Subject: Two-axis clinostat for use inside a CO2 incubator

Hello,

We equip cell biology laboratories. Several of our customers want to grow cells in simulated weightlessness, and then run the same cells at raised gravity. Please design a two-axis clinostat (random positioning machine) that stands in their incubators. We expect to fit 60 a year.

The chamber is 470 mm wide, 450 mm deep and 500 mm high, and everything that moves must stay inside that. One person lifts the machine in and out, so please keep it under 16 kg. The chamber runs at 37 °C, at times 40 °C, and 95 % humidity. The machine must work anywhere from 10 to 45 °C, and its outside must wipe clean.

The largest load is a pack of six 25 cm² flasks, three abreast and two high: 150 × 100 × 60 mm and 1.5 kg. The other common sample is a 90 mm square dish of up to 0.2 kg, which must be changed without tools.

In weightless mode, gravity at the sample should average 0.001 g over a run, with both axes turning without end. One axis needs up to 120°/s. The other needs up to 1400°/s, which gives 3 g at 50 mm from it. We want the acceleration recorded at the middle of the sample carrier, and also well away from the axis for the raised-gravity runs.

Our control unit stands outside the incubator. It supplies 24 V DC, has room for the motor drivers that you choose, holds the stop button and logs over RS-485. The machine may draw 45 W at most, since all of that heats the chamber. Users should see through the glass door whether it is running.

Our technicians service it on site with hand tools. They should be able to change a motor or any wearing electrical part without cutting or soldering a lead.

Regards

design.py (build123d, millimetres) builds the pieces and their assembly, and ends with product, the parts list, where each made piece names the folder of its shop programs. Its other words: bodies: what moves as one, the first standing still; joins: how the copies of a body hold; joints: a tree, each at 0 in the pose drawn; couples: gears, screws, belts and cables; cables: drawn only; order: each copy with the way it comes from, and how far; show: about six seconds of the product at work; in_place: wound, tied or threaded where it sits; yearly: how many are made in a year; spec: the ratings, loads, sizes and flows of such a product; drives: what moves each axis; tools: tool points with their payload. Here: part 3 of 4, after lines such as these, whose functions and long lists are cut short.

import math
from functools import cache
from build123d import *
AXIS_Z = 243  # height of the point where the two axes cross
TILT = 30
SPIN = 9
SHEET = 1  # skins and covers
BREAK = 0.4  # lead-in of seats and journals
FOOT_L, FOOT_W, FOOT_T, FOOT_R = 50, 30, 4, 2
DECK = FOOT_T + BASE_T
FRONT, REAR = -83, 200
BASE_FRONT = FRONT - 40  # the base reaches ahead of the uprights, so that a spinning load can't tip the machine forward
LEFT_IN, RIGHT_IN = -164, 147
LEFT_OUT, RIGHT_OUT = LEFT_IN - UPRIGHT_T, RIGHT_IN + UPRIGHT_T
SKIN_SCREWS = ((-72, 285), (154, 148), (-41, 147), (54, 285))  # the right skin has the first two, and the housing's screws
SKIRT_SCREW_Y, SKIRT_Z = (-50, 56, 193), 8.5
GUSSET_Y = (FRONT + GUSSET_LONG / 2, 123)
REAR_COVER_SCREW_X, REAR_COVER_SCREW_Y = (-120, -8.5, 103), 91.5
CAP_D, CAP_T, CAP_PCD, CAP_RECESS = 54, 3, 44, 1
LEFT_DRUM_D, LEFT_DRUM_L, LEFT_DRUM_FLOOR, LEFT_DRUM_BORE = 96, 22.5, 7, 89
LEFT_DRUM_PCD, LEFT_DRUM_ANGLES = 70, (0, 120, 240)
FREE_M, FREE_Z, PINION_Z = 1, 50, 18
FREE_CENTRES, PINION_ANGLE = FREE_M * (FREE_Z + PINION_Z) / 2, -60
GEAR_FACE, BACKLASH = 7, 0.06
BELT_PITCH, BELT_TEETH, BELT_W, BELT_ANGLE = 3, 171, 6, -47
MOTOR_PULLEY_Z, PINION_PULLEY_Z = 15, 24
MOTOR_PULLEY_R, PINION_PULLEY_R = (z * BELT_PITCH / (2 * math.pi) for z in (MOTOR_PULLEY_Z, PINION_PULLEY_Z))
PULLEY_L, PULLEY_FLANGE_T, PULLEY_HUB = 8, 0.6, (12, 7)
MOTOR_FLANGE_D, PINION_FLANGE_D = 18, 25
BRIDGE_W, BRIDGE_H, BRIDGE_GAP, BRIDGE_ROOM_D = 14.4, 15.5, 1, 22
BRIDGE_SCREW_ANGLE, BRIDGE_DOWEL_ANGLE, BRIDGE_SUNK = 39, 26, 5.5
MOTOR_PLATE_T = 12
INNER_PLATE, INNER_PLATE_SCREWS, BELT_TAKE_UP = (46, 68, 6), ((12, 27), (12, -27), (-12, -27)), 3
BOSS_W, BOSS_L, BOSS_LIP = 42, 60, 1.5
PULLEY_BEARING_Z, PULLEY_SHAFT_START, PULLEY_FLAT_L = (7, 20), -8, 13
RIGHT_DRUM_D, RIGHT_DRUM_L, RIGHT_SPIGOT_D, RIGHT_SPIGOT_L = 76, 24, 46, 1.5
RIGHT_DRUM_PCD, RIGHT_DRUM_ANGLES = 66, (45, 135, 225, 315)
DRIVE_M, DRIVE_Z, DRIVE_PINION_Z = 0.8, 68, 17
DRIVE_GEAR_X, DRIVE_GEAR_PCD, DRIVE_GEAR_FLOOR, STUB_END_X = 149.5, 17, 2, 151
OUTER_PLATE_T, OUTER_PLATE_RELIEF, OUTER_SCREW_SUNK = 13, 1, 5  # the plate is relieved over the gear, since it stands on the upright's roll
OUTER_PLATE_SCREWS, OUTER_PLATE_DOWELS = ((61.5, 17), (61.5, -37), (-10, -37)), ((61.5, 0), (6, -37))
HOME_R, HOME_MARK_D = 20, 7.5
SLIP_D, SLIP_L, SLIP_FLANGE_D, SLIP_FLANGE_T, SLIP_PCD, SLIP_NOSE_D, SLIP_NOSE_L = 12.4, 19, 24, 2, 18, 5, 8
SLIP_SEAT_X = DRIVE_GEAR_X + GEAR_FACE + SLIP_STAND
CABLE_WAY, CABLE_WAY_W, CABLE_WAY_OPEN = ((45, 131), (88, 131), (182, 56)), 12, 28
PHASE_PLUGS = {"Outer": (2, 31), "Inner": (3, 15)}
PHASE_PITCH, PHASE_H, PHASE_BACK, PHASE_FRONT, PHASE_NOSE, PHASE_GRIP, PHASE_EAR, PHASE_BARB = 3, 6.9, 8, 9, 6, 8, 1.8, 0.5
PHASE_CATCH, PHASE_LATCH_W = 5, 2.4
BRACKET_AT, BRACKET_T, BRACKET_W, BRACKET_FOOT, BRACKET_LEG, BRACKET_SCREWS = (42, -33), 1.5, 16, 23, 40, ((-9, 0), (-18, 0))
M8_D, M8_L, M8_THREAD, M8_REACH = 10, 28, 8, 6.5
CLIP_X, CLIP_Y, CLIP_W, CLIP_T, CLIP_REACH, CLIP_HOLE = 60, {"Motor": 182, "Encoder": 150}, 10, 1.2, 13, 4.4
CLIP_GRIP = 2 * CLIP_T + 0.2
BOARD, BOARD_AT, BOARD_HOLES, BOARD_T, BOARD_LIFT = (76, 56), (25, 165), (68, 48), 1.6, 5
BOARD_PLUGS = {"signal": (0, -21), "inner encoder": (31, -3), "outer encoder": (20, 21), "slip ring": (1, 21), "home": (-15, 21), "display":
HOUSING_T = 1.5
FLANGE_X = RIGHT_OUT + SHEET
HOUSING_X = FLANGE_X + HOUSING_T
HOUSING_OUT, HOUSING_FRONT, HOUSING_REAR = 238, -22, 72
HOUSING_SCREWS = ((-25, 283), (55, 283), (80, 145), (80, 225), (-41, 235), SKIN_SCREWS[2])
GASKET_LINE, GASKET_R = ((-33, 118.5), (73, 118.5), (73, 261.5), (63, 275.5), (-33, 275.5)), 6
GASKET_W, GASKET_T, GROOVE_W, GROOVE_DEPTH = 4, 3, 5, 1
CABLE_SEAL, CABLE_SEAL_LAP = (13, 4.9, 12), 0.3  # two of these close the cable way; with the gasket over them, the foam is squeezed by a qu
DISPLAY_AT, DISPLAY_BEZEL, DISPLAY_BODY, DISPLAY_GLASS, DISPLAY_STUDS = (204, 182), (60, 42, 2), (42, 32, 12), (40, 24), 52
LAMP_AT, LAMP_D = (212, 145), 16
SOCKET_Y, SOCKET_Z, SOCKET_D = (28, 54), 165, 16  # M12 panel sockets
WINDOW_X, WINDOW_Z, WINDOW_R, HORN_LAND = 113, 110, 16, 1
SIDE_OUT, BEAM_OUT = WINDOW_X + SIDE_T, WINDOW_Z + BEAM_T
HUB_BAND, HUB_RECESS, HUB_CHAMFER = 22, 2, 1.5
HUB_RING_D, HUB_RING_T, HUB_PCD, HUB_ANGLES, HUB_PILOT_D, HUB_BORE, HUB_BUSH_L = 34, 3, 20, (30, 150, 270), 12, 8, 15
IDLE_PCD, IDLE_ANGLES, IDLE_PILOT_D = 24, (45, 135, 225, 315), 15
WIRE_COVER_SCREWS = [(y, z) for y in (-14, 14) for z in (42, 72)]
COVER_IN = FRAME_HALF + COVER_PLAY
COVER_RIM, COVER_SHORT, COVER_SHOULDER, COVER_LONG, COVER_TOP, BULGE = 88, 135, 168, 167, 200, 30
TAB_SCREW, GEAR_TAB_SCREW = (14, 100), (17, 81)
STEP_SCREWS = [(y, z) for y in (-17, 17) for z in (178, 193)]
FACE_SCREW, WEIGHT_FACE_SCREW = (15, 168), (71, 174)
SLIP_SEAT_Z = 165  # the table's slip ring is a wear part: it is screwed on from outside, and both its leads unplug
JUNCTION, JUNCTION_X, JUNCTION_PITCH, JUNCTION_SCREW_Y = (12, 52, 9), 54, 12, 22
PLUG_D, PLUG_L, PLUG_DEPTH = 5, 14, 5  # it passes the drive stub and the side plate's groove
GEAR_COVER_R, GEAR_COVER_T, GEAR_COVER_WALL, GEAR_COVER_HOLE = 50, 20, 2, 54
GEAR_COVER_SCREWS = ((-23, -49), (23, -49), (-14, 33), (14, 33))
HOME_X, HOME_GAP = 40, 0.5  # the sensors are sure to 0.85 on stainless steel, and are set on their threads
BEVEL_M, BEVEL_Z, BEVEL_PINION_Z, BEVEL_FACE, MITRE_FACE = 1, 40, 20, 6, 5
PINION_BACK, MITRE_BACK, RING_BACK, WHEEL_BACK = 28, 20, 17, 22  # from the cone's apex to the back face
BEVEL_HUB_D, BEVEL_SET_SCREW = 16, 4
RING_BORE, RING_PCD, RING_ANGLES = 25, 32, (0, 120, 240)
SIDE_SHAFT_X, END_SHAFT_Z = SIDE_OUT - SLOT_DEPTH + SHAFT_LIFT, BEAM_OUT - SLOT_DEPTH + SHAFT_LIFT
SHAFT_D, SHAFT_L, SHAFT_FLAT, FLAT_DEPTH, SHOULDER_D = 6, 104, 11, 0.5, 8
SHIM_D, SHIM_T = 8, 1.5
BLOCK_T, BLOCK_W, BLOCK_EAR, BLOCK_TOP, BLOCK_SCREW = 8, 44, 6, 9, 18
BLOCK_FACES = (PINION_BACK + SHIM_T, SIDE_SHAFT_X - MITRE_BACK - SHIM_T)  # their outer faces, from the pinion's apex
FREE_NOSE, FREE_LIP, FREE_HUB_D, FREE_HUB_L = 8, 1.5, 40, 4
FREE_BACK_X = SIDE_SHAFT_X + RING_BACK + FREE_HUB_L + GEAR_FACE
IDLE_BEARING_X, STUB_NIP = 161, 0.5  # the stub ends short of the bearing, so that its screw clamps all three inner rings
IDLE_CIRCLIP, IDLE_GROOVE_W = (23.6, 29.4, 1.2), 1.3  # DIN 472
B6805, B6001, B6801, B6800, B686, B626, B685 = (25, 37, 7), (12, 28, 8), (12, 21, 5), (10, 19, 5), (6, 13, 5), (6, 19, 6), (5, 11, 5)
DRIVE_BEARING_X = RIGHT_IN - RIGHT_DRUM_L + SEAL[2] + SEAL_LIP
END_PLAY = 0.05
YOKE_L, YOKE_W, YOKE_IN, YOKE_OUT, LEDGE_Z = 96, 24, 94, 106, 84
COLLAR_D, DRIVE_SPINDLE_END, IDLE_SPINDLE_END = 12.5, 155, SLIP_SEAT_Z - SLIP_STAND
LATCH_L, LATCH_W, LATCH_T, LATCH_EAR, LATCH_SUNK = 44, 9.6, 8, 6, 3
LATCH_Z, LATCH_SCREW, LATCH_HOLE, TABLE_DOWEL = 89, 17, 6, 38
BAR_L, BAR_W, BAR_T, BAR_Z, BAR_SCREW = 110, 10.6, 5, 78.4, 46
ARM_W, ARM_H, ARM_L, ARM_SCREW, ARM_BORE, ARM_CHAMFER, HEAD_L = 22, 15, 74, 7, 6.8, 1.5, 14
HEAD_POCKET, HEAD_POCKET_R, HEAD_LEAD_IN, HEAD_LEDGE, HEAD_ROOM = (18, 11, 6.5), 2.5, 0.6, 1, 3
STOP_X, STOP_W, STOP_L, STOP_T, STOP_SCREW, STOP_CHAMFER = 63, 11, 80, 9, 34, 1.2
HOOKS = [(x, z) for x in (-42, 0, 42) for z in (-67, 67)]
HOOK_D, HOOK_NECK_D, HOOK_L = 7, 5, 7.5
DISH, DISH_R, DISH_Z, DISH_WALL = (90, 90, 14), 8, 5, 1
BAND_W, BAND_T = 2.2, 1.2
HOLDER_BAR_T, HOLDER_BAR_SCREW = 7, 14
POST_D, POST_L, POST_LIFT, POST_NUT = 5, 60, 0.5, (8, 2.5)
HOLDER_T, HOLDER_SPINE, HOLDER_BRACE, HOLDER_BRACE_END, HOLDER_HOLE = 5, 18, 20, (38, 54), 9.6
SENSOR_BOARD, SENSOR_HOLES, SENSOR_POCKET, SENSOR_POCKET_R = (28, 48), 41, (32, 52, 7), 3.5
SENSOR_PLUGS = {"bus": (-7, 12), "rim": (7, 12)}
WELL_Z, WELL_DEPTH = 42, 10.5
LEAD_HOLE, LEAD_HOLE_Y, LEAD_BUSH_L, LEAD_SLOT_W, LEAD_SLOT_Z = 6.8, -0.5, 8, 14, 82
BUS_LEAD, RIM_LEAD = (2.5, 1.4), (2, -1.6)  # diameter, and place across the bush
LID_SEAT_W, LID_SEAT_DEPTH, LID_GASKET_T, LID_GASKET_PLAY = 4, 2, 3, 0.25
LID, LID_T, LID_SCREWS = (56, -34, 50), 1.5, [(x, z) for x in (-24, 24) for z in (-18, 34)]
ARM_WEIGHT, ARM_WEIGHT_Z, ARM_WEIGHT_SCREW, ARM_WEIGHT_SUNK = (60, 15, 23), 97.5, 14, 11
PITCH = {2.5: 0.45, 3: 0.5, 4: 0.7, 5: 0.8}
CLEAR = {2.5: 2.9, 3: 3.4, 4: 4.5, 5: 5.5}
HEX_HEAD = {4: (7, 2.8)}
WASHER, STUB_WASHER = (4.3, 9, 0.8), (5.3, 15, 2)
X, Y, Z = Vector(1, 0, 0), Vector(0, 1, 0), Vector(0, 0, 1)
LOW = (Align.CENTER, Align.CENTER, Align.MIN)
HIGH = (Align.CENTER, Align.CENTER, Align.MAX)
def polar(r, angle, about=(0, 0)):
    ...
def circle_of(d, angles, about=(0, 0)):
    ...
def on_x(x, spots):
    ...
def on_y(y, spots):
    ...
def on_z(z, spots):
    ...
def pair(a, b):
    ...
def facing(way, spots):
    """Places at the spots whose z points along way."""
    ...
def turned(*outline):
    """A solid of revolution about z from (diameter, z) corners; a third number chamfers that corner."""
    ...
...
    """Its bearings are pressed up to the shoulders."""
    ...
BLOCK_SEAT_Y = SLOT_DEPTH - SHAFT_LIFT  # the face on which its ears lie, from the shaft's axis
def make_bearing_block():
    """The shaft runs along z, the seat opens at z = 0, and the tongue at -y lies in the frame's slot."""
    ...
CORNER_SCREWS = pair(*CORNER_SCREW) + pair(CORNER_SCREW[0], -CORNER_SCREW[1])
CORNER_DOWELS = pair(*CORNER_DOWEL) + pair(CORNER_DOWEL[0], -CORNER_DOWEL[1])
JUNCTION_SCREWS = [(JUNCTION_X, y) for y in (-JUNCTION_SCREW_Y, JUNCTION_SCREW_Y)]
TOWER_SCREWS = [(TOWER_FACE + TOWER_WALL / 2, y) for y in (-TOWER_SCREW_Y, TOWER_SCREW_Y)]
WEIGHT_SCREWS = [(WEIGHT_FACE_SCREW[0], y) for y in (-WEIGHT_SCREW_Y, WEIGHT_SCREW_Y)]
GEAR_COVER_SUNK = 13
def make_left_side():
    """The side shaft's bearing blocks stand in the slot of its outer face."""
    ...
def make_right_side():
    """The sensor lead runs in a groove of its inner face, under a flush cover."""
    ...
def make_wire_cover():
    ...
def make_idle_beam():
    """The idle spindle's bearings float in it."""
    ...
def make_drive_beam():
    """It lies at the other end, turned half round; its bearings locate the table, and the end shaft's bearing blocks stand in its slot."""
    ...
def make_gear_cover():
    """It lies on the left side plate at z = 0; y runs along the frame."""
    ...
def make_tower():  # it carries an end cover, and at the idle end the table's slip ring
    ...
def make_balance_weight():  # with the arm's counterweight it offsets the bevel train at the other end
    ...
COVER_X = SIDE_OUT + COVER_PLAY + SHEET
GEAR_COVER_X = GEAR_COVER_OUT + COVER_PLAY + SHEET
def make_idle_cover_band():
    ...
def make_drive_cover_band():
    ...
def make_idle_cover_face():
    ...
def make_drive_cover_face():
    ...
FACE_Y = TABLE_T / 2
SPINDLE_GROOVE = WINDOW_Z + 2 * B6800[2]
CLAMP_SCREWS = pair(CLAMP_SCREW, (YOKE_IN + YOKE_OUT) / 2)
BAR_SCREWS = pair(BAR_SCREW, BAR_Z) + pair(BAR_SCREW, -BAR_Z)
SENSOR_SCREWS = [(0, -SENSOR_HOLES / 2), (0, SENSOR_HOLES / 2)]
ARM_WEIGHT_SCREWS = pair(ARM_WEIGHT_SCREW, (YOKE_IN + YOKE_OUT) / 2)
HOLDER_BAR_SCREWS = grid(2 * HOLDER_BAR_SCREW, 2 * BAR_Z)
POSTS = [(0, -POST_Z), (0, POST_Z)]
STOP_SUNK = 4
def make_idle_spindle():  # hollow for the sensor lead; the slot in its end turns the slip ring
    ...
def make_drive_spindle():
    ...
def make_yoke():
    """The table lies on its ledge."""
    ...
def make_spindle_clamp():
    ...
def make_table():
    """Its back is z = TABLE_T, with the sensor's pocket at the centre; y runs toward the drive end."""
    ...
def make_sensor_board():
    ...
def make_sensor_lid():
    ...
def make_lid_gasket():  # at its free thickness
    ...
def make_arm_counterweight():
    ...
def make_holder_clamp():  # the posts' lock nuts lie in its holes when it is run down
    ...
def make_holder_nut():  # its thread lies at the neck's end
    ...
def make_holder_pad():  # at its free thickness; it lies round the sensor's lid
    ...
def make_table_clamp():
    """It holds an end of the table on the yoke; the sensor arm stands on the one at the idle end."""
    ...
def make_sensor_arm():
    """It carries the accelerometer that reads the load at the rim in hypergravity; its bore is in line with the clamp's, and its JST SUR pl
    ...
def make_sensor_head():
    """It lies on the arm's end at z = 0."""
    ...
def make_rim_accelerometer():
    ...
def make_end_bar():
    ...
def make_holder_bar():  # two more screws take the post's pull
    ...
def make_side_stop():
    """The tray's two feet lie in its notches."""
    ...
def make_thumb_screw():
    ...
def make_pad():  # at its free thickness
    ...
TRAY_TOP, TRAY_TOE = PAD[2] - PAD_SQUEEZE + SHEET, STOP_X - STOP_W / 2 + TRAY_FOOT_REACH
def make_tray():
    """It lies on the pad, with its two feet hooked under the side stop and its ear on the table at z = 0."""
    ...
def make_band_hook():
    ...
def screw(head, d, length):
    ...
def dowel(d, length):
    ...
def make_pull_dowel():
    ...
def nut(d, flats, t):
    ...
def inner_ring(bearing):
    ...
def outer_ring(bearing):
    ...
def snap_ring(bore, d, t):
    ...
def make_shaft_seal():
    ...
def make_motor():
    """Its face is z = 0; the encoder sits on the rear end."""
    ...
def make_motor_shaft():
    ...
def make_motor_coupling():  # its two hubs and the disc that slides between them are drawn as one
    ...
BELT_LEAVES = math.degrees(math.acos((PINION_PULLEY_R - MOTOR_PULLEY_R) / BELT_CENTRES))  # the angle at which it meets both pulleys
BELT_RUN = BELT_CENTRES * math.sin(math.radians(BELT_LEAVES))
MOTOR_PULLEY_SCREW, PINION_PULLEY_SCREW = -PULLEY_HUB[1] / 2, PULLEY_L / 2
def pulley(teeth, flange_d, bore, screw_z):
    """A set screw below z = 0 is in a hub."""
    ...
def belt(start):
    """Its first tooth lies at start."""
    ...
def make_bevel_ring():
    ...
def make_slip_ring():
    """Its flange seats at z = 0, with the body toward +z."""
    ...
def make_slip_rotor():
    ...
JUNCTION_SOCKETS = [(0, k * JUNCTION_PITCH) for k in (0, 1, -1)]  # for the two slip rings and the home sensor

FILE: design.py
def make_junction_block():
    with BuildPart() as junction:
        Box(*JUNCTION, align=LOW)
        drill(bored(PLUG_D, PLUG_DEPTH), Z, on_z(JUNCTION[2], JUNCTION_SOCKETS))
        drill(plain(CLEAR[3], JUNCTION[2]), Z, [(0, y, JUNCTION[2]) for _, y in JUNCTION_SCREWS])
    return junction.part


def phase_nose(columns):
    """The part of a plug that enters its socket; a cut corner keys it."""
    with BuildPart() as nose:
        with BuildSketch(Plane.XY.offset(PHASE_FRONT)) as outline:
            Rectangle(phase_width(columns) - 1.3, PHASE_H - 1.3)
            chamfer(outline.vertices().sort_by(Axis((0, 0, 0), (1, 1, 0)))[-1], 1.2)
        extrude(amount=-PHASE_NOSE)
    return nose.part


def make_phase_socket(columns):
    """The bracket's rear face is z = 0; two ears spring out on its other side, and the plug latches on the catch at -y."""
    side = phase_width(columns) / 2
    ear, root = side + PHASE_EAR, PHASE_FRONT - 1.5
    with BuildPart() as socket:
        block((-side, -PHASE_H / 2, -PHASE_BACK), (side, PHASE_H / 2, PHASE_FRONT))
        add(phase_nose(columns), mode=Mode.SUBTRACT)
        with BuildSketch(Plane.XZ):
            Polygon((side, root), (ear - 0.8, root), (ear - 0.8, -1.5), (ear + 1.2, -1.5), (ear + 1.2, 0), (ear, 0), (ear, BRACKET_T + 0.1), (ear + PHASE_BARB, BRACKET_T + 0.1),
                    (ear, BRACKET_T + 2), (ear, PHASE_FRONT - 0.5), (side, PHASE_FRONT), align=None)
            mirror(about=Plane.YZ)
        extrude(amount=2, both=True)
        with BuildSketch(Plane.YZ):
            Polygon((-PHASE_H / 2, PHASE_CATCH), (-PHASE_H / 2, PHASE_CATCH + 2.5), (-PHASE_H / 2 - PHASE_BARB - 0.1, PHASE_CATCH), align=None)
        extrude(amount=PHASE_LATCH_W / 2, both=True)
    return socket.part


def make_phase_plug(columns):
    face, end, hook = -PHASE_H / 2, PHASE_FRONT + PHASE_GRIP, PHASE_CATCH - 0.1
    arm = face - PHASE_BARB - 0.3
    with BuildPart() as plug:
        add(phase_nose(columns))
        with Locations((0, 0, PHASE_FRONT)):
            Box(phase_width(columns), PHASE_H, PHASE_GRIP, align=LOW)
        with BuildSketch(Plane.YZ):  # the latch
            Polygon((face, end - 2), (face, end), (arm - 1, end), (arm - 1, hook - 2), (arm, hook - 2), (face - 0.1, hook), (arm, hook), (arm, end - 2), align=None)
        extrude(amount=PHASE_LATCH_W / 2, both=True)
    return plug.part


def make_lead_socket():
    """Its mouth is z = 0, and its lead leaves at +z."""
    return turned((0, M8_REACH + 0.5), (M8_THREAD, M8_REACH + 0.5), (M8_THREAD, 0, BREAK), (M8_D, 0), (M8_D, M8_L - 6), (6, M8_L), (0, M8_L))


def make_lead_plug():  # its threaded ring turns on its body; they are drawn as one
    return turned((0, -M8_L), (6, -M8_L), (M8_D, 6 - M8_L), (M8_D, 0), (M8_THREAD, 0), (M8_THREAD, M8_REACH, BREAK), (0, M8_REACH))


def make_lead_clip():
    """It lies on z = 0 round a connector along y, with its screw at +x."""
    end = CLIP_REACH + CLIP_W / 2
    with BuildPart() as clip:
        with BuildSketch(Plane.XZ):
            with Locations((0, M8_D / 2 + CLIP_T)):
                Circle(M8_D / 2 + CLIP_T)
            oblong((0, 0), (end, CLIP_GRIP))
            oblong((0, CLIP_T), (end, CLIP_GRIP - CLIP_T), mode=Mode.SUBTRACT)
            with Locations((0, M8_D / 2 + CLIP_T)):
                Circle(M8_D / 2, mode=Mode.SUBTRACT)
        extrude(amount=CLIP_W / 2, both=True)
        fillet(clip.edges().filter_by(Axis.Z).group_by(Axis.X)[-1], 0.4 * CLIP_W)
        drill(plain(CLIP_HOLE, CLIP_GRIP), Z, [(CLIP_REACH, 0, CLIP_GRIP)])
    return clip.part


def make_lead_bush():
    with BuildPart() as bush:
        add(turned((0, 0), (LEAD_HOLE + 0.8, 0), (LEAD_HOLE + 0.8, LEAD_BUSH_L, 0.8), (0, LEAD_BUSH_L)))
        for d, x in (BUS_LEAD, RIM_LEAD):
            drill(plain(d, LEAD_BUSH_L), -Z, [(x, 0, 0)])
    return bush.part


HOME_L = 25


def make_home_sensor():
    return turned((0, 0), (5, 0, 0.3), (5, HOME_L), (0, HOME_L))


def make_display():
    with BuildPart() as display:
        Box(*DISPLAY_BEZEL, align=LOW)
        Box(*DISPLAY_BODY, align=HIGH)
        with Locations(*pair(DISPLAY_STUDS / 2, 0)):
            Cylinder(1.5, 6, align=HIGH)
        with Locations((-3, 4, DISPLAY_BEZEL[2])):
            Box(*DISPLAY_GLASS, 1, align=HIGH, mode=Mode.SUBTRACT)
    return display.part


def make_display_glass():
    with BuildPart() as glass:
        with Locations((-3, 4, DISPLAY_BEZEL[2])):
            Box(*DISPLAY_GLASS, 1, align=HIGH)
    return glass.part


def make_lamp():
    return turned((0, -24), (LAMP_D, -24), (LAMP_D, 0), (LAMP_D + 3, 0), (LAMP_D + 3, 2, 0.8), (LAMP_D - 3, 2), (LAMP_D - 3, 0), (0, 0))


def make_lamp_lens():
    return turned((0, 0), (LAMP_D - 3, 0), (LAMP_D - 3, 2.2), (8, 3.2), (0, 3.5))


def make_socket():
    return turned((0, -15), (SOCKET_D, -15), (SOCKET_D, 0), (20, 0), (20, 4, 0.5), (12, 4), (12, -5), (8.4, -5), (8.4, 3), (0, 3))


def make_dish():
    w, h, high = DISH
    with BuildPart() as dish:
        with BuildSketch():
            RectangleRounded(w, h, DISH_R)
        extrude(amount=high)
        with BuildSketch(Plane.XY.offset(DISH_WALL)):
            RectangleRounded(w - 4 * DISH_WALL, h - 4 * DISH_WALL, DISH_R - 2 * DISH_WALL)
        extrude(amount=high - 2 * DISH_WALL, mode=Mode.SUBTRACT)
        with BuildSketch():  # the lid overhangs the dish
            RectangleRounded(w, h, DISH_R)
            RectangleRounded(w - 2 * DISH_WALL, h - 2 * DISH_WALL, DISH_R - DISH_WALL, mode=Mode.SUBTRACT)
        extrude(amount=high / 2, mode=Mode.SUBTRACT)
    return dish.part


BAND_HALF, BAND_ANGLE = math.hypot(*HOOKS[0]), math.degrees(math.atan2(HOOKS[0][1], HOOKS[0][0])) + 180

def rubber_band(over):
    """Along x, from hook to hook over the dish; over lifts its middle across the other band."""
    slant = math.sin(math.radians(BAND_ANGLE))
    near, far = ((DISH_Z + s * DISH[1] / 2) / slant + s * 3 for s in (-1, 1))
    low, high, end = HOOK_L - 2 - BAND_T, DISH[2], BAND_HALF + HOOK_D
    middle = [(-10, high + over), (10, high + over)] if over else []
    under = [(-end, low), (HOOK_D / 2 + 1 - BAND_HALF, low), (near, high), *middle, (far, high), (BAND_HALF - HOOK_D / 2 - 1, low), (end, low)]
    with BuildPart() as band:
        with BuildSketch(Plane.XZ):
            Polygon(*under, *[(s, h + BAND_T) for s, h in under[::-1]], align=None)
        extrude(amount=HOOK_D, both=True)
        with BuildSketch():
            SlotCenterToCenter(2 * BAND_HALF, HOOK_NECK_D + 2 * BAND_W)
            SlotCenterToCenter(2 * BAND_HALF, HOOK_NECK_D, mode=Mode.SUBTRACT)
        extrude(amount=2 * high, mode=Mode.INTERSECT)
    return band.part


# ================================================================ places
FRAME = Pos(0, 0, AXIS_Z) * Rot(-TILT, 0, 0)
TABLE = FRAME * Rot(0, 0, SPIN)
OTHER_END = Rot(0, 180, 0)
OTHER_FACE = Rot(0, 0, 180)


def place(origin, z, x):
    return Plane(origin=origin, z_dir=z, x_dir=x).location


def rightward(x, at=(0, 0), angle=0):
    """A place whose z points to the right, and whose x lies at angle from the rear, upward."""
    return place((x, *at), X, (0, *polar(1, angle)))


def leftward(x, at=(0, 0), angle=0):
    return place((x, *at), -X, (0, *polar(1, angle)))


def up(distance):
    return Pos(0, 0, distance)


def carried(by, places):
    return [by * p for p in places]


def set_screw(hub, z, d):
    """The place of a set screw M3 x 4 whose tip bears on the flat of a shaft of d."""
    return hub * place((d / 2 - FLAT_DEPTH + 4, 0, z), X, Z)


def spot(at, *point):
    return [round(v, 3) for v in (at * Pos(*point)).position]


def way(at, *direction):
    return [round(v, 6) for v in (at * Pos(*direction)).position - at.position]


HALF_TOOTH = 180 / BEVEL_PINION_Z
FREE_ANGLE = 180 / BEVEL_Z - TILT
PINION_SPIN = in_mesh(PINION_ANGLE, FREE_ANGLE, FREE_Z, PINION_Z)
BELT_START = math.radians(BELT_LEAVES + BELT_ANGLE - PINION_SPIN) * PINION_PULLEY_R % BELT_PITCH
MOTOR_SPIN = BELT_ANGLE + BELT_LEAVES - math.degrees(((BELT_START - BELT_RUN) % BELT_PITCH + BELT_PITCH) / MOTOR_PULLEY_R)  # the set screws face the key's ways
RIGHT_DRUM = rightward(RIGHT_IN, AXIS)
BRIDGE = rightward(LEFT_IN + LEFT_DRUM_FLOOR, AXIS)
DRIVE_STUB = FRAME * rightward(SIDE_OUT)
DRIVE_GEAR = FRAME * rightward(DRIVE_GEAR_X)
DRIVE_PINION = rightward(DRIVE_GEAR_X, OUTER_MOTOR_AT, in_mesh(0, -TILT, DRIVE_Z, DRIVE_PINION_Z))
OUTER_PLATE_AT = rightward(RIGHT_OUT, AXIS)
OUTER_MOTOR = leftward(RIGHT_OUT + OUTER_PLATE_T, OUTER_MOTOR_AT)
OUTER_ROTOR = leftward(RIGHT_OUT + OUTER_PLATE_T, OUTER_MOTOR_AT, in_mesh(0, -TILT, DRIVE_Z, DRIVE_PINION_Z))
INNER_PLATE_AT = rightward(LEFT_IN, INNER_MOTOR_AT)
INNER_MOTOR = leftward(LEFT_IN + BOSS_L, INNER_MOTOR_AT)
INNER_ROTOR = leftward(LEFT_IN + BOSS_L, INNER_MOTOR_AT, MOTOR_SPIN)
PULLEY_SHAFT = rightward(LEFT_IN, INNER_MOTOR_AT, MOTOR_SPIN)
MOTOR_COUPLING = PULLEY_SHAFT * up(OLDHAM_Z)
MOTOR_PULLEY = leftward(-PULLEY_X, INNER_MOTOR_AT, MOTOR_SPIN)
PINION = leftward(-FREE_BACK_X, PINION_AT, PINION_SPIN)
PINION_PULLEY = PINION * up(PULLEY_X - FREE_BACK_X)
FREE_GEAR = leftward(GEAR_FACE - FREE_BACK_X, AXIS, FREE_ANGLE)
IDLE_STUB = FRAME * leftward(-WINDOW_X)
SIDE_SHAFT = FRAME * place((-SIDE_SHAFT_X, 0, 0), -Z, -X)  # from the first bevel's apex to the corner
END_SHAFT = FRAME * place((0, 0, -END_SHAFT_Z), -X, -Z) * Rot(0, 0, HALF_TOOTH)  # from the last bevel's apex to the corner
SHAFTS = ((SIDE_SHAFT, END_SHAFT_Z), (END_SHAFT, SIDE_SHAFT_X))
BEVEL_PINIONS = [shaft for shaft, _ in SHAFTS]
MITRES = [shaft * up(length) * Rot(180, 0, 0) for shaft, length in SHAFTS]
BLOCKS = [FRAME * place((-SIDE_SHAFT_X, 0, -z), s * Z, s * Y) for z, s in zip(BLOCK_FACES, (1, -1))]
BLOCKS += [FRAME * place((-x, 0, -END_SHAFT_Z), s * X, -s * Y) for x, s in zip(BLOCK_FACES, (1, -1))]
ENDS = (TABLE, TABLE * OTHER_END)
SPINDLES = [end * Rot(0, 0, -90) for end in ENDS]
BEVEL_WHEEL = SPINDLES[1] * up(END_SHAFT_Z)
FACES = [side * place((0, -FACE_Y, 0), -Y, X) for side in (TABLE, TABLE * OTHER_FACE)]  # x across, y toward the idle end, z out of the table
TABLE_CLAMPS = [FACES[0] * Pos(0, s * LATCH_Z) for s in (1, -1)]
ARM = TABLE_CLAMPS[0] * up(LATCH_T)
RIM_BOARD_Z = ARM_L + HEAD_POCKET[2] - BOARD_T
SENSOR_AT = FACES[1] * up(-SENSOR_POCKET[2])
ON_TRAY = FACES[0] * up(TRAY_TOP)
SLIP_RINGS = (rightward(SLIP_SEAT_X + SLIP_FLANGE_T, AXIS), FRAME * up(SLIP_SEAT_Z + SLIP_FLANGE_T))
JUNCTION_AT = FRAME * Pos(JUNCTION_X, 0, BEAM_OUT)
ARM_WEIGHT_AT, HOLDER = FACES[1] * up(YOKE_W / 2 - FACE_Y), FACES[1] * up(HOLDER_BAR_T)
STUB_WASHER_AT = leftward(-IDLE_END_X, AXIS)
HOME_SENSORS = (rightward(DRIVE_GEAR_X + GEAR_FACE + HOME_GAP, (0, AXIS_Z - HOME_R)), FRAME * Pos(HOME_X, 0, YOKE_OUT + HEX_HEAD[4][1] + HOME_GAP))
BOARD_PLACE = rightward(RIGHT_OUT + BOARD_LIFT, BOARD_AT)
FRONT_PANEL = place((0, HOUSING_FRONT + HOUSING_T, 0), -Y, X)
CABLE_SEALS = [place((CABLE_WAY_X, GASKET_LINE[1][0] - CABLE_SEAL[2] / 2, CABLE_WAY[0][1]), Y, s * Z) for s in (-1, 1)]
COUPLINGS = (DRIVE_GEAR * up(GEAR_FACE), SPINDLES[0] * up(IDLE_SPINDLE_END))
PLUG_BRACKET = OUTER_PLATE_AT * Pos(*BRACKET_AT, OUTER_PLATE_T)
PHASE_AT = {name: PLUG_BRACKET * place((BRACKET_T, 0, z), -X, Z) for name, (_, z) in PHASE_PLUGS.items()}
M8_AT = {name: rightward(CLIP_X - M8_L / 2, (y, DECK + CLIP_T + M8_D / 2)) for name, y in CLIP_Y.items()}
CLIP_WASHERS = facing(Z, on_z(DECK + CLIP_GRIP, CLIP_SCREWS))
INNER_PLATE_WASHERS = facing(X, on_x(LEFT_IN + MOTOR_PLATE_T, about(INNER_MOTOR_AT, INNER_PLATE_SCREWS)))
DISPLAY, LAMP = (FRONT_PANEL * Pos(*at, HOUSING_T) for at in (DISPLAY_AT, LAMP_AT))
SOCKETS = [rightward(HOUSING_OUT, (y, SOCKET_Z)) for y in SOCKET_Y]
COVER_FACES = [place((0, y, 0), -Y, X) for y in (-COVER_IN, COVER_IN + SHEET)]
GEAR_COVER_AT = FRAME * leftward(-SIDE_OUT, angle=180)
HUB_RING = FRAME * leftward(WINDOW_X + HUB_RECESS, angle=180)
CAP = leftward(LEFT_OUT - SHEET, AXIS, 180)

# bearings: size, places, and the copies that hold their outer and inner rings, with how: pressed, bonded with retaining compound, or free to slide
BEARINGS = {
    "Drive bearing": (B6805, "6805", [rightward(DRIVE_BEARING_X + k * B6805[2], AXIS) for k in (0, 1)], [("Right drum-1", "glue")] * 2, [("Drive stub-1", "press")] * 2),
    "Idle bearing": (B6001, "6001", [leftward(-IDLE_BEARING_X, AXIS)], [("Left drum-1", "glue")], [("Idle stub-1", None)]),
    "Free gear bearing": (B6801, "6801", [leftward(-x, AXIS) for x in (FREE_SHOULDER_X, FREE_BACK_X - B6801[2])], [("Free gear-1", "press")] * 2, [("Idle stub-1", None)] * 2),
    "Pinion bearing": (B626, "626", [rightward(-PINION_BEARING_X, PINION_AT)], [("Left drum-1", "glue")], [("Pinion shaft-1", "press")]),
    "Pulley bearing": (B626, "626", [PULLEY_SHAFT * up(z) for z in PULLEY_BEARING_Z], [("Inner motor plate-1", "glue")] * 2, [("Pulley shaft-1", "press")] * 2),
    "Pinion nose bearing": (B685, "685", [PINION * up(PINION_NECK - B685[2])], [("Pinion bridge-1", None)], [("Pinion shaft-1", "press")]),
    "Shaft bearing": (B686, "686", [at * up(-B686[2]) for at in BLOCKS], [(f"Bearing block-{k}", "press") for k in (1, 2, 3, 4)], [(f"Transfer shaft-{k}", "press") for k in (1, 1, 2, 2)]),
    "Spindle bearing": (B6800, "6800", [end * up(WINDOW_Z + k * B6800[2]) for end in ENDS for k in (1, 0)],
                        [("Idle beam-1", None)] * 2 + [("Drive beam-1", "glue")] * 2, [("Idle spindle-1", "press")] * 2 + [("Drive spindle-1", "press")] * 2),
}


def cover_screws(long_x, long_screw, face_screws):
    tabs = facing(-X, on_x(-COVER_X, pair(*TAB_SCREW))) + facing(X, on_x(long_x, pair(*long_screw)))
    return tabs + facing(-X, on_x(-BULGE, STEP_SCREWS)) + [at for s in (-1, 1) for at in facing(s * Y, on_y(s * (COVER_IN + SHEET), face_screws))]


# screws, all stainless A2 with thread lock, which also seals the threads that pass into the housing: head, thread, length and places
SCREWS = {
    "Base screw": ("cap", 4, 12, facing(-Z, on_z(FOOT_T + BASE_SCREW_SUNK, BASE_SCREWS))),
    "Gusset screw": ("sunk", 4, 16, facing(-X, on_x(LEFT_OUT, GUSSET_SCREWS)) + facing(X, on_x(RIGHT_OUT, GUSSET_SCREWS))),
    "Left skin screw": ("button", 3, 6, facing(-X, on_x(LEFT_OUT - SHEET, [*SKIN_SCREWS, *SKIRT_SCREWS]))),
    "Right skin screw": ("button", 3, 6, facing(X, on_x(RIGHT_OUT + SHEET, [*SKIN_SCREWS[:2], *SKIRT_SCREWS]))),
    "Rear cover screw": ("button", 3, 6, facing(Z, [(x, REAR_COVER_SCREW_Y, DECK + SHEET) for x in REAR_COVER_SCREW_X]) + facing(Y, [(x, REAR + SHEET, SKIRT_Z) for x in REAR_COVER_SCREW_X])),
    "Cap screw": ("sunk", 3, 10, carried(CAP, facing(Z, on_z(CAP_T, circle_of(CAP_PCD, CAP_ANGLES))))),
    "Left drum screw": ("sunk", 4, 16, facing(-X, on_x(LEFT_OUT, circle_of(LEFT_DRUM_PCD, LEFT_DRUM_ANGLES, AXIS)))),
    "Right drum screw": ("cap", 3, 20, facing(-X, on_x(RIGHT_IN - RIGHT_DRUM_L + RIGHT_DRUM_SUNK, circle_of(RIGHT_DRUM_PCD, RIGHT_DRUM_ANGLES, AXIS)))),
    "Outer motor screw": ("cap", 3, 12, facing(-X, on_x(RIGHT_OUT + OUTER_SCREW_SUNK, about(OUTER_MOTOR_AT, MOTOR_SCREWS)))),
    "Inner motor screw": ("cap", 3, 60, facing(-X, on_x(LEFT_IN + MOTOR_SCREW_SUNK, about(INNER_MOTOR_AT, MOTOR_SCREWS)))),
    "Outer plate screw": ("cap", 4, 20, facing(X, on_x(RIGHT_OUT + OUTER_PLATE_T, about(AXIS, OUTER_PLATE_SCREWS)))),
    "Inner plate screw": ("cap", 4, 20, [at * up(WASHER[2]) for at in INNER_PLATE_WASHERS]),
    "Slip ring screw": ("button", 2.5, 6, [at for ring in SLIP_RINGS for at in carried(ring, facing(Z, on_z(0, SLIP_SCREWS)))]),
    "Bracket screw": ("button", 3, 8, carried(PLUG_BRACKET, facing(Z, on_z(BRACKET_T, BRACKET_SCREWS)))),
    "Clip screw": ("cap", 4, 10, [at * up(WASHER[2]) for at in CLIP_WASHERS]),
    "Junction screw": ("cap", 3, 16, carried(FRAME, facing(Z, on_z(BEAM_OUT + JUNCTION[2], JUNCTION_SCREWS)))),
    "Board screw": ("cap", 3, 12, facing(X, on_x(RIGHT_OUT + BOARD_LIFT + BOARD_T, BOARD_SCREWS))),
    "Housing screw": ("button", 3, 8, facing(X, on_x(HOUSING_X, HOUSING_SCREWS))),
    "Drive gear screw": ("sunk", 3, 12, carried(DRIVE_GEAR, facing(Z, on_z(GEAR_FACE, circle_of(DRIVE_GEAR_PCD, DRIVE_GEAR_ANGLES))))),
    "Hub screw": ("sunk", 4, 16, carried(HUB_RING, facing(Z, on_z(HUB_RING_T, circle_of(HUB_PCD, HUB_ANGLES))))),
    "Idle stub screw": ("sunk", 3, 10, carried(IDLE_STUB, facing(-Z, on_z(-HUB_RING_T, circle_of(IDLE_PCD, IDLE_ANGLES))))),
    "Stub end screw": ("button", STUB_THREAD, 12, [STUB_WASHER_AT * up(STUB_WASHER[2])]),
    "Bridge screw": ("cap", 3, 16, carried(BRIDGE, facing(Z, on_z(BRIDGE_H - BRIDGE_SUNK, BRIDGE_SCREWS)))),
    "Bevel ring screw": ("sunk", 3, 16, carried(FREE_GEAR, facing(Z, on_z(GEAR_FACE, circle_of(RING_PCD, RING_ANGLES))))),
    "Corner screw": ("sunk", 4, 16, carried(FRAME, facing(-X, on_x(-SIDE_OUT, CORNER_SCREWS)) + facing(X, on_x(SIDE_OUT, CORNER_SCREWS)))),
    "Block screw": ("cap", 3, 12, [at for b in BLOCKS for at in carried(b, facing(Y, on_y(BLOCK_SEAT_Y + BLOCK_EAR, pair(BLOCK_SCREW, -BLOCK_T / 2))))]),
    "Gear cover screw": ("cap", 3, 12, carried(GEAR_COVER_AT, facing(Z, on_z(GEAR_COVER_T - GEAR_COVER_SUNK, GEAR_COVER_SCREWS)))),
    "Wire cover screw": ("button", 3, 6, carried(FRAME, facing(-X, on_x(WINDOW_X, WIRE_COVER_SCREWS)))),
    "Tower screw": ("cap", 3, 16, [at for end in (FRAME, FRAME * OTHER_END) for at in carried(end, facing(-Z, on_z(WINDOW_Z + 3.2, TOWER_SCREWS)))]),
    "Weight screw": ("cap", 4, 16, carried(FRAME, facing(-Z, on_z(WINDOW_Z + 4.2, WEIGHT_SCREWS)))),
    "Idle cover screw": ("button", 3, 6, carried(FRAME, cover_screws(COVER_X, TAB_SCREW, [FACE_SCREW, WEIGHT_FACE_SCREW]))),
    "Drive cover screw": ("button", 3, 6, carried(FRAME * OTHER_END, cover_screws(GEAR_COVER_X, GEAR_TAB_SCREW, [FACE_SCREW]))),
    "Spindle clamp screw": ("sunk", 3, 16, [at for end in ENDS for at in carried(end, facing(-Y, on_y(-YOKE_W / 2, CLAMP_SCREWS)))]),
    "Table screw": ("cap", 3, 20, [at for clamp in TABLE_CLAMPS for at in carried(clamp, facing(Z, on_z(LATCH_EAR - LATCH_SUNK, pair(LATCH_SCREW, 0))))]),
    "Arm screw": ("sunk", 3, 16, carried(TABLE_CLAMPS[0], facing(-Z, on_z(0, pair(ARM_SCREW, 0))))),
    "Bar screw": ("sunk", 3, 10, carried(FACES[0], facing(Z, on_z(BAR_T, BAR_SCREWS)))),
    "Holder bar screw": ("sunk", 3, 12, carried(HOLDER, facing(Z, on_z(0, BAR_SCREWS + HOLDER_BAR_SCREWS)))),
    "Stop screw": ("cap", 3, 12, [face * Pos(-STOP_X, s * STOP_SCREW, STOP_T - STOP_SUNK) for face in FACES for s in (-1, 1)]),
    "Sensor screw": ("button", 2.5, 6, carried(SENSOR_AT, facing(Z, on_z(BOARD_T, SENSOR_SCREWS)))),
    "Lid screw": ("button", 3, 6, carried(FACES[1], facing(Z, on_z(LID_T, LID_SCREWS)))),
    "Arm counterweight screw": ("cap", 4, 20, carried(ARM_WEIGHT_AT, facing(Z, on_z(ARM_WEIGHT[2] - ARM_WEIGHT_SUNK, ARM_WEIGHT_SCREWS)))),
    "Hook screw": ("button", 3, 6, carried(ON_TRAY, facing(-Z, on_z(-SHEET, HOOKS)))),
    "Home flag screw": ("hex", 4, 8, [TABLE * Pos(HOME_X, 0, YOKE_OUT)]),
    "Drive pinion set screw": ("set", 3, 4, [set_screw(DRIVE_PINION, GEAR_FACE + DRIVE_PINION_HUB[1] / 2, 5)]),
    "Pulley set screw": ("set", 3, 4, [set_screw(MOTOR_PULLEY, MOTOR_PULLEY_SCREW, SHAFT_D), set_screw(PINION_PULLEY, PINION_PULLEY_SCREW, SHAFT_D)]),
    "Coupling set screw": ("set", 3, 4, [set_screw(MOTOR_COUPLING, z, d) for z, d in OLDHAM_SCREWS]),
    "Bevel set screw": ("set", 3, 4, [set_screw(at, back - BEVEL_SET_SCREW, SHAFT_D) for gears in zip(BEVEL_PINIONS, MITRES) for at, back in zip(gears, (PINION_BACK, MITRE_BACK))]
                        + [set_screw(BEVEL_WHEEL, WHEEL_BACK - BEVEL_SET_SCREW, B6800[0])]),
}
# dowels: diameter, length and places
DOWELS = {
    "Plate dowel": (3, 10, facing(X, on_x(RIGHT_OUT - 5, about(AXIS, OUTER_PLATE_DOWELS)))),
    "Bridge dowel": (3, 10, carried(BRIDGE, facing(Z, on_z(-5, BRIDGE_DOWELS)))),
    "Corner dowel": (3, 10, carried(FRAME, facing(-X, on_x(5 - WINDOW_X, CORNER_DOWELS)) + facing(X, on_x(WINDOW_X - 5, CORNER_DOWELS)))),
    "Table dowel": (3, 10, [at for end in ENDS for at in carried(end, facing(-Y, on_y(YOKE_W / 2, pair(TABLE_DOWEL, LATCH_Z))))]),
}


def screws(name):
    head, d, length, places = SCREWS[name]
    return copies(places, screw(head, d, length))


def dowels(name):
    d, length, places = DOWELS[name]
    return copies(places, dowel(d, length))


def rings(name, ring):
    return copies(BEARINGS[name][2], ring(BEARINGS[name][0]))


def copies(places, piece):
    return [at * piece for at in places]


if __name__ == "__main__":
    assembly = Compound(children=[
        up(FOOT_T) * make_base(),  # Base-1
        *copies([Pos(x, y) for x in (LEFT_OUT + FOOT_L / 2, RIGHT_OUT - FOOT_L / 2) for y in (BASE_FRONT + FOOT_W / 2, REAR - FOOT_W / 2)], make_foot()),  # Foot
        rightward(LEFT_OUT) * make_left_upright(),  # Left upright-1
        rightward(RIGHT_IN) * make_right_upright(),  # Right upright-1
        rightward(LEFT_OUT - SHEET) * make_left_skin(),  # Left skin-1
        rightward(RIGHT_OUT) * make_right_skin(),  # Right skin-1
        *copies([place((x, y, DECK), Z, s * X) for x, s in ((LEFT_IN, 1), (RIGHT_IN, -1)) for y in GUSSET_Y], make_gusset()),  # Gusset
        Location() * make_rear_cover(),  # Rear cover-1
        CAP * make_hub_cap(),  # Hub cap-1
        rightward(LEFT_IN, AXIS) * make_left_drum(),  # Left drum-1
        leftward(-IDLE_END_X - END_PLAY, AXIS) * snap_ring(*IDLE_CIRCLIP),  # Idle circlip-1
        RIGHT_DRUM * make_right_drum(),  # Right drum-1
        RIGHT_DRUM * up(-RIGHT_DRUM_L) * make_shaft_seal(),  # Shaft seal-1
        rightward(SNAP_GROOVE_X + END_PLAY, AXIS) * snap_ring(34.2, 38.2, 1.5),  # Drum snap ring-1
        OUTER_PLATE_AT * make_outer_motor_plate(),  # Outer motor plate-1
        INNER_PLATE_AT * make_inner_motor_plate(),  # Inner motor plate-1
        *copies([OUTER_MOTOR, INNER_MOTOR], make_motor()),  # Motor
        *copies([OUTER_ROTOR, INNER_ROTOR], make_motor_shaft()),  # Motor shaft
        PLUG_BRACKET * make_plug_bracket(),  # Plug bracket-1
        PHASE_AT["Outer"] * make_phase_socket(PHASE_PLUGS["Outer"][0]),  # Outer phase socket-1
        PHASE_AT["Outer"] * make_phase_plug(PHASE_PLUGS["Outer"][0]),  # Outer phase plug-1
        PHASE_AT["Inner"] * make_phase_socket(PHASE_PLUGS["Inner"][0]),  # Inner phase socket-1
        PHASE_AT["Inner"] * make_phase_plug(PHASE_PLUGS["Inner"][0]),  # Inner phase plug-1
        M8_AT["Motor"] * make_lead_socket(),  # Motor lead socket-1
        M8_AT["Motor"] * make_lead_plug(),  # Motor lead plug-1
        M8_AT["Encoder"] * make_lead_socket(),  # Encoder lead socket-1
        M8_AT["Encoder"] * make_lead_plug(),  # Encoder lead plug-1
        *copies([place((CLIP_X, y, DECK), Z, -Y) for y in CLIP_Y.values()], make_lead_clip()),  # Lead clip
        *copies(SLIP_RINGS, make_slip_ring()),  # Slip ring
        *copies(SLIP_RINGS, make_slip_rotor()),  # Slip ring rotor
        *copies(COUPLINGS, make_slip_coupling()),  # Slip ring coupling
        JUNCTION_AT * make_junction_block(),  # Junction block-1
        *copies(carried(JUNCTION_AT, facing(Z, on_z(JUNCTION[2] - PLUG_DEPTH, JUNCTION_SOCKETS))), dowel(PLUG_D, PLUG_L)),  # Junction plug
        *copies(HOME_SENSORS, make_home_sensor()),  # Home sensor
        *copies([OUTER_PLATE_AT * Pos(0, -HOME_R, OUTER_PLATE_T), FRAME * Pos(HOME_X, 0, BEAM_OUT)], nut(5, 8, 2.5)),  # Home sensor nut
        BOARD_PLACE * make_interface_board(),  # Interface board-1
        *copies(facing(X, on_x(RIGHT_OUT, BOARD_SCREWS)), sleeve(3.2, 6, BOARD_LIFT)),  # Board spacer
        rightward(RIGHT_OUT - GROOVE_DEPTH) * make_housing_gasket(),  # Housing gasket-1
        *copies(CABLE_SEALS, make_cable_seal()),  # Cable seal
        rightward(FLANGE_X) * make_housing_flange(),  # Housing flange-1
        Location() * make_housing_band(),  # Housing band-1
        FRONT_PANEL * make_housing_front(),  # Housing front-1
        place((0, HOUSING_REAR, 0), -Y, X) * make_housing_rear(),  # Housing rear-1
        DISPLAY * make_display(),  # Display-1
        DISPLAY * make_display_glass(),  # Display window-1
        *copies(carried(DISPLAY, facing(-Z, on_z(-HOUSING_T, pair(DISPLAY_STUDS / 2, 0)))), nut(3, 5.5, 2.4)),  # Display nut
        LAMP * make_lamp(),  # Run lamp-1
        LAMP * make_lamp_lens(),  # Run lamp lens-1
        LAMP * up(-HOUSING_T - 3) * nut(LAMP_D, 19, 3),  # Run lamp nut-1
        SOCKETS[0] * make_socket(),  # Motor socket-1
        SOCKETS[1] * make_socket(),  # Signal socket-1
        *copies([at * up(-HOUSING_T - 3) for at in SOCKETS], nut(SOCKET_D, 19, 3)),  # Socket nut
        DRIVE_STUB * make_drive_stub(),  # Drive stub-1
        DRIVE_GEAR * make_drive_gear(),  # Drive gear-1
        DRIVE_PINION * make_drive_pinion(),  # Drive pinion-1
        HUB_RING * make_hub_ring(),  # Hub ring-1
        HUB_RING * up(HUB_RING_T - HUB_BUSH_L) * sleeve(3, HUB_BORE + 1, HUB_BUSH_L),  # Hub cable bush-1
        MOTOR_COUPLING * make_motor_coupling(),  # Motor coupling-1
        PULLEY_SHAFT * make_pulley_shaft(),  # Pulley shaft-1
        MOTOR_PULLEY * pulley(MOTOR_PULLEY_Z, MOTOR_FLANGE_D, SHAFT_D, MOTOR_PULLEY_SCREW),  # Motor pulley-1
        PINION_PULLEY * pulley(PINION_PULLEY_Z, PINION_FLANGE_D, SHAFT_D, PINION_PULLEY_SCREW),  # Pinion pulley-1
        rightward(-PULLEY_X - PULLEY_L / 2, PINION_AT, BELT_ANGLE) * belt(BELT_START),  # Timing belt-1

        PINION * make_pinion_shaft(),  # Pinion shaft-1
        BRIDGE * make_pinion_bridge(),  # Pinion bridge-1
        IDLE_STUB * make_idle_stub(),  # Idle stub-1
        FREE_GEAR * make_free_gear(),  # Free gear-1
        FREE_GEAR * up(-FREE_HUB_L - RING_BACK) * make_bevel_ring(),  # Bevel ring-1
        leftward(-FREE_SHOULDER_X - B6801[2], AXIS) * make_long_spacer(),  # Long spacer-1
        leftward(-FREE_BACK_X, AXIS) * make_short_spacer(),  # Short spacer-1
        STUB_WASHER_AT * sleeve(*STUB_WASHER),  # Stub washer-1
        *copies([shaft * up(SHAFT_START) for shaft, _ in SHAFTS], make_transfer_shaft()),  # Transfer shaft
        *copies(BEVEL_PINIONS, bevel_gear(BEVEL_PINION_Z, BEVEL_Z, BEVEL_FACE, PINION_BACK, BEVEL_HUB_D, SHAFT_D)),  # Bevel pinion
        *copies(MITRES, bevel_gear(BEVEL_PINION_Z, BEVEL_PINION_Z, MITRE_FACE, MITRE_BACK, BEVEL_HUB_D, SHAFT_D)),  # Mitre gear
        BEVEL_WHEEL * bevel_gear(BEVEL_Z, BEVEL_PINION_Z, BEVEL_FACE, WHEEL_BACK, 25, B6800[0]),  # Bevel wheel-1
        *copies(BLOCKS, make_bearing_block()),  # Bearing block
        *copies([BLOCKS[0], *BLOCKS[2:], PINION_PULLEY * up(-SHIM_T)], make_gear_shim()),  # Gear shim
        BLOCKS[1] * make_mitre_shim(),  # Mitre shim-1
        FRAME * make_left_side(),  # Left side plate-1
        FRAME * make_right_side(),  # Right side plate-1
        FRAME * make_idle_beam(),  # Idle beam-1
        FRAME * OTHER_END * make_drive_beam(),  # Drive beam-1
        FRAME * rightward(WINDOW_X) * make_wire_cover(),  # Wire cover-1
        GEAR_COVER_AT * make_gear_cover(),  # Gear cover-1
        *copies([FRAME, FRAME * OTHER_END], make_tower()),  # Tower
        FRAME * make_balance_weight(),  # Balance weight-1
        FRAME * make_idle_cover_band(),  # Idle cover band-1
        *copies(carried(FRAME, COVER_FACES), make_idle_cover_face()),  # Idle cover face
        FRAME * OTHER_END * make_drive_cover_band(),  # Drive cover band-1
        *copies(carried(FRAME * OTHER_END, COVER_FACES), make_drive_cover_face()),  # Drive cover face
        SPINDLES[0] * make_idle_spindle(),  # Idle spindle-1
        SPINDLES[1] * make_drive_spindle(),  # Drive spindle-1
        *copies([*(at * up(SPINDLE_GROOVE + END_PLAY) for at in SPINDLES), BEVEL_WHEEL * up(WHEEL_BACK + END_PLAY)], snap_ring(9.5, 12.1, 1)),  # Spindle snap ring
        *copies(ENDS, make_yoke()),  # Yoke
        *copies([end * place((0, -YOKE_W / 2, CLAMP_SCREWS[0][1]), -Y, X) for end in ENDS], make_spindle_clamp()),  # Spindle clamp
        TABLE * place((0, -FACE_Y, 0), Y, X) * make_table(),  # Table-1
        SENSOR_AT * make_sensor_board(),  # Sensor board-1
        FACES[1] * make_sensor_lid(),  # Sensor lid-1
        TABLE * place((0, FACE_Y - LID_SEAT_DEPTH, 0), Y, X) * make_lid_gasket(),  # Lid gasket-1
        TABLE * Pos(0, LEAD_HOLE_Y, WELL_Z) * make_lead_bush(),  # Table cable bush-1
        ARM_WEIGHT_AT * make_arm_counterweight(),  # Arm counterweight-1
        *copies([HOLDER * Rot(0, 0, angle) * Pos(0, BAR_Z) for angle in (180, 0)], make_holder_bar()),  # Holder bar
        *copies([FACES[1] * Pos(*at, POST_LIFT + POST_L) for at in POSTS], turned((0, -POST_L), (POST_D, -POST_L, 0.6), (POST_D, 0), (0, 0))),  # Holder post
        *copies([HOLDER * Pos(*at) for at in POSTS], nut(POST_D, *POST_NUT)),  # Post lock nut
        FACES[1] * make_holder_pad(),  # Holder pad-1
        HOLDER * make_holder_clamp(),  # Holder clamp-1
        *copies([HOLDER * Pos(*at, HOLDER_T) for at in POSTS], make_holder_nut()),  # Holder nut
        *copies(TABLE_CLAMPS, make_table_clamp()),  # Table clamp
        TABLE_CLAMPS[0] * sleeve(2, LATCH_HOLE + 0.5, LATCH_T),  # Arm cable bush-1
        ARM * make_sensor_arm(),  # Sensor arm-1
        ARM * up(ARM_L) * make_sensor_head(),  # Sensor head-1
        ARM * up(RIM_BOARD_Z) * make_rim_accelerometer(),  # Rim accelerometer-1
        *copies([FACES[0] * Pos(0, s * BAR_Z, BAR_T) for s in (1, -1)], make_end_bar()),  # End bar
        *copies([face * Pos(-STOP_X, 0) for face in FACES], make_side_stop()),  # Side stop
        *copies([FACES[0] * Pos(STOP_X, 0, SHEET), FACES[1] * Pos(STOP_X, 0)], make_thumb_screw()),  # Thumb screw
        FACES[0] * make_pad(),  # Pad-1
        FACES[0] * make_tray(),  # Tray-1
        *copies([ON_TRAY * Pos(*at) for at in HOOKS], make_band_hook()),  # Band hook
        ON_TRAY * Pos(0, DISH_Z) * make_dish(),  # Dish-1
        ON_TRAY * Rot(0, 0, 180 - BAND_ANGLE) * rubber_band(0),  # Lower rubber band-1
        ON_TRAY * Rot(0, 0, BAND_ANGLE) * rubber_band(BAND_T),  # Upper rubber band-1
        *rings("Drive bearing", outer_ring),  # Drive bearing outer
        *rings("Drive bearing", inner_ring),  # Drive bearing inner
        *rings("Idle bearing", outer_ring),  # Idle bearing outer
        *rings("Idle bearing", inner_ring),  # Idle bearing inner
        *rings("Free gear bearing", outer_ring),  # Free gear bearing outer
        *rings("Free gear bearing", inner_ring),  # Free gear bearing inner
        *rings("Pinion bearing", outer_ring),  # Pinion bearing outer
        *rings("Pinion bearing", inner_ring),  # Pinion bearing inner
        *rings("Pulley bearing", outer_ring),  # Pulley bearing outer
        *rings("Pulley bearing", inner_ring),  # Pulley bearing inner
        *rings("Pinion nose bearing", outer_ring),  # Pinion nose bearing outer
        *rings("Pinion nose bearing", inner_ring),  # Pinion nose bearing inner
        *rings("Shaft bearing", outer_ring),  # Shaft bearing outer
        *rings("Shaft bearing", inner_ring),  # Shaft bearing inner
        *rings("Spindle bearing", outer_ring),  # Spindle bearing outer
        *rings("Spindle bearing", inner_ring),  # Spindle bearing inner
        *copies(facing(Z, on_z(FOOT_T + 0.5, BASE_DOWELS)), make_pull_dowel()),  # Base dowel
        *dowels("Plate dowel"),  # Plate dowel
        *dowels("Bridge dowel"),  # Bridge dowel
        *dowels("Corner dowel"),  # Corner dowel
        *dowels("Table dowel"),  # Table dowel
        *screws("Base screw"),  # Base screw
        *screws("Gusset screw"),  # Gusset screw
        *screws("Left skin screw"),  # Left skin screw
        *screws("Right skin screw"),  # Right skin screw
        *screws("Rear cover screw"),  # Rear cover screw
        *screws("Cap screw"),  # Cap screw
        *screws("Left drum screw"),  # Left drum screw
        *screws("Right drum screw"),  # Right drum screw
        *screws("Outer motor screw"),  # Outer motor screw
        *screws("Inner motor screw"),  # Inner motor screw
        *screws("Outer plate screw"),  # Outer plate screw
        *screws("Inner plate screw"),  # Inner plate screw
        *copies(INNER_PLATE_WASHERS, sleeve(*WASHER)),  # Inner plate washer
        *screws("Slip ring screw"),  # Slip ring screw
        *screws("Bracket screw"),  # Bracket screw
        *screws("Clip screw"),  # Clip screw
        *copies(CLIP_WASHERS, sleeve(*WASHER)),  # Clip washer
        *screws("Junction screw"),  # Junction screw
        *screws("Board screw"),  # Board screw
        *screws("Housing screw"),  # Housing screw
        *screws("Drive gear screw"),  # Drive gear screw
        *screws("Hub screw"),  # Hub screw
        *screws("Idle stub screw"),  # Idle stub screw
        *screws("Stub end screw"),  # Stub end screw
        *screws("Bridge screw"),  # Bridge screw
        *screws("Bevel ring screw"),  # Bevel ring screw
        *screws("Corner screw"),  # Corner screw
        *screws("Block screw"),  # Block screw
        *screws("Gear cover screw"),  # Gear cover screw
        *screws("Wire cover screw"),  # Wire cover screw
        *screws("Tower screw"),  # Tower screw
        *screws("Weight screw"),  # Weight screw
        *screws("Idle cover screw"),  # Idle cover screw
        *screws("Drive cover screw"),  # Drive cover screw
        *screws("Spindle clamp screw"),  # Spindle clamp screw
        *screws("Table screw"),  # Table screw
        *screws("Arm screw"),  # Arm screw
        *screws("Bar screw"),  # Bar screw
        *screws("Stop screw"),  # Stop screw
        *screws("Sensor screw"),  # Sensor screw
        *screws("Lid screw"),  # Lid screw
        *screws("Arm counterweight screw"),  # Arm counterweight screw
        *screws("Holder bar screw"),  # Holder bar screw
        *screws("Hook screw"),  # Hook screw
        *screws("Home flag screw"),  # Home flag screw
        *screws("Drive pinion set screw"),  # Drive pinion set screw
        *screws("Pulley set screw"),  # Pulley set screw
        *screws("Coupling set screw"),  # Coupling set screw
        *screws("Bevel set screw"),  # Bevel set screw
    ])

# ================================================================ product
def names(piece, *numbers):
    """Copies of a piece: those numbered, or all of a screw or dowel."""
    return [f"{piece}-{k}" for k in numbers or range(1, len({**SCREWS, **DOWELS}[piece][-1]) + 1)]


def made(material, finish, *pieces, **more):
    return {p: {"folder": p.lower().replace(" ", "_"), "material": material, "finish": finish, **more} for p in pieces}


def bought(name, material, finish, grams, **more):
    return {"bought": name, "material": material, "finish": finish, "grams": grams, **more}


def thread(d, start, end, male=False, pitch=None):
    return {"male": male, "d": d, "pitch": pitch or PITCH[d], "from": list(start), "to": list(end)}


def gear_bought(name, grams, back, hub_d, bore):
    z = back - BEVEL_SET_SCREW
    return bought(name, "stainless steel 420, hardened", "steel", grams, threads=[thread(3, (bore / 2, 0, z), (hub_d / 2, 0, z))])


def pulley_bought(teeth, hub, bore, grams, screw_z, thread_end):
    return bought(f"timing pulley HTD 3M, {teeth} teeth, 6 mm belt, flanged, {hub}, bore {bore}", "aluminium 6061", "aluminium", grams, threads=[thread(3, (bore / 2, 0, screw_z), (thread_end, 0, screw_z))])


def put(pieces, direction=None, travel=40):
    step = {"put": [pieces] if isinstance(pieces, str) else pieces}
    return {**step, "from": list(direction), "travel": travel} if direction else step


def group(name, *steps):
    return {"group": name, "steps": [s for step in steps for s in (step if isinstance(step, list) else [step])]}


def screw_in(name, *numbers):
    """A step for each direction from which these screws go in."""
    _, _, length, places = SCREWS[name]
    ways = {}
    for copy in names(name, *numbers):
        ways.setdefault(tuple(way(places[int(copy.rpartition("-")[2]) - 1], 0, 0, 1)), []).append(copy)
    return [put(copies_, direction, length + 14) for direction, copies_ in ways.items()]


def bearing_in(name, number, direction, travel=30):
    return put([f"{name} outer-{number}", f"{name} inner-{number}"], direction, travel)


def along(at, sign=1):
    return way(at, 0, 0, sign)


SHIMS = ("Gear shim-1", "Mitre shim-1", "Gear shim-2", "Gear shim-3")


def transfer_shaft_steps(k):
    name, shaft = ("side", "end")[k - 1], SHAFTS[k - 1][0]
    steps = [put(f"Transfer shaft-{k}")]
    for n, gear, sign in ((2 * k - 1, f"Bevel pinion-{k}", -1), (2 * k, f"Mitre gear-{k}", 1)):
        out = along(shaft, sign)
        steps += [group(f"block {n}", put(f"Bearing block-{n}"), bearing_in("Shaft bearing", n, out)), put(f"@block {n}", out), put(SHIMS[n - 1], out), put(gear, out), screw_in("Bevel set screw", n)]
    return group(f"{name} shaft", *steps)


def yoke_steps(k, name):
    out = along(ENDS[k - 1])
    return [group(f"{name} yoke", put(f"Yoke-{k}"), put(names("Table dowel", 2 * k - 1, 2 * k), way(TABLE, 0, 1, 0), 20), put(f"{name.title()} spindle-1", out, 20),
                  put(f"Spindle clamp-{k}", TABLE_FRONT, 20), screw_in("Spindle clamp screw", 2 * k - 1, 2 * k), screw_in("Home flag screw") if name == "idle" else []),
            put(f"@{name} yoke", along(ENDS[k - 1], -1), 70), put(f"Spindle snap ring-{k}", out, 50)]


def cover_steps(name, out):
    return [group(f"{name} cover", put(f"{name.title()} cover band-1"), put(f"{name.title()} cover face-1", FRAME_FRONT, 20), put(f"{name.title()} cover face-2", way(FRAME, 0, 1, 0), 20)),
            put(f"@{name} cover", out, 150), *screw_in(f"{name.title()} cover screw")]


def lead(d, body, at, *points, finish="black rubber"):
    """A cable through (point, direction) pairs in the coordinates of at."""
    return {"d": d, "finish": finish, "through": [[body, spot(at, *p), way(at, *Vector(w).normalized())] for p, w in points]}


def into_the_pocket(size, name, *start):
    """Along the table's drilled hole and through its bush to a plug of the sensor board."""
    (d, x), (plug_x, plug_z) = size, SENSOR_PLUGS[name]
    return lead(d, "table", TABLE, *start, ((x, LEAD_HOLE_Y, WELL_Z), -Z), ((-plug_x, 2.2, SENSOR_BOARD[1] / 2), -Z), ((-plug_x, 2.2, plug_z), -Z))


def plug(name, lift=0):
    y, z = about(BOARD_AT, [BOARD_PLUGS[name]])[0]
    return (RIGHT_OUT + BOARD_LIFT + BOARD_T + lift, y, z)
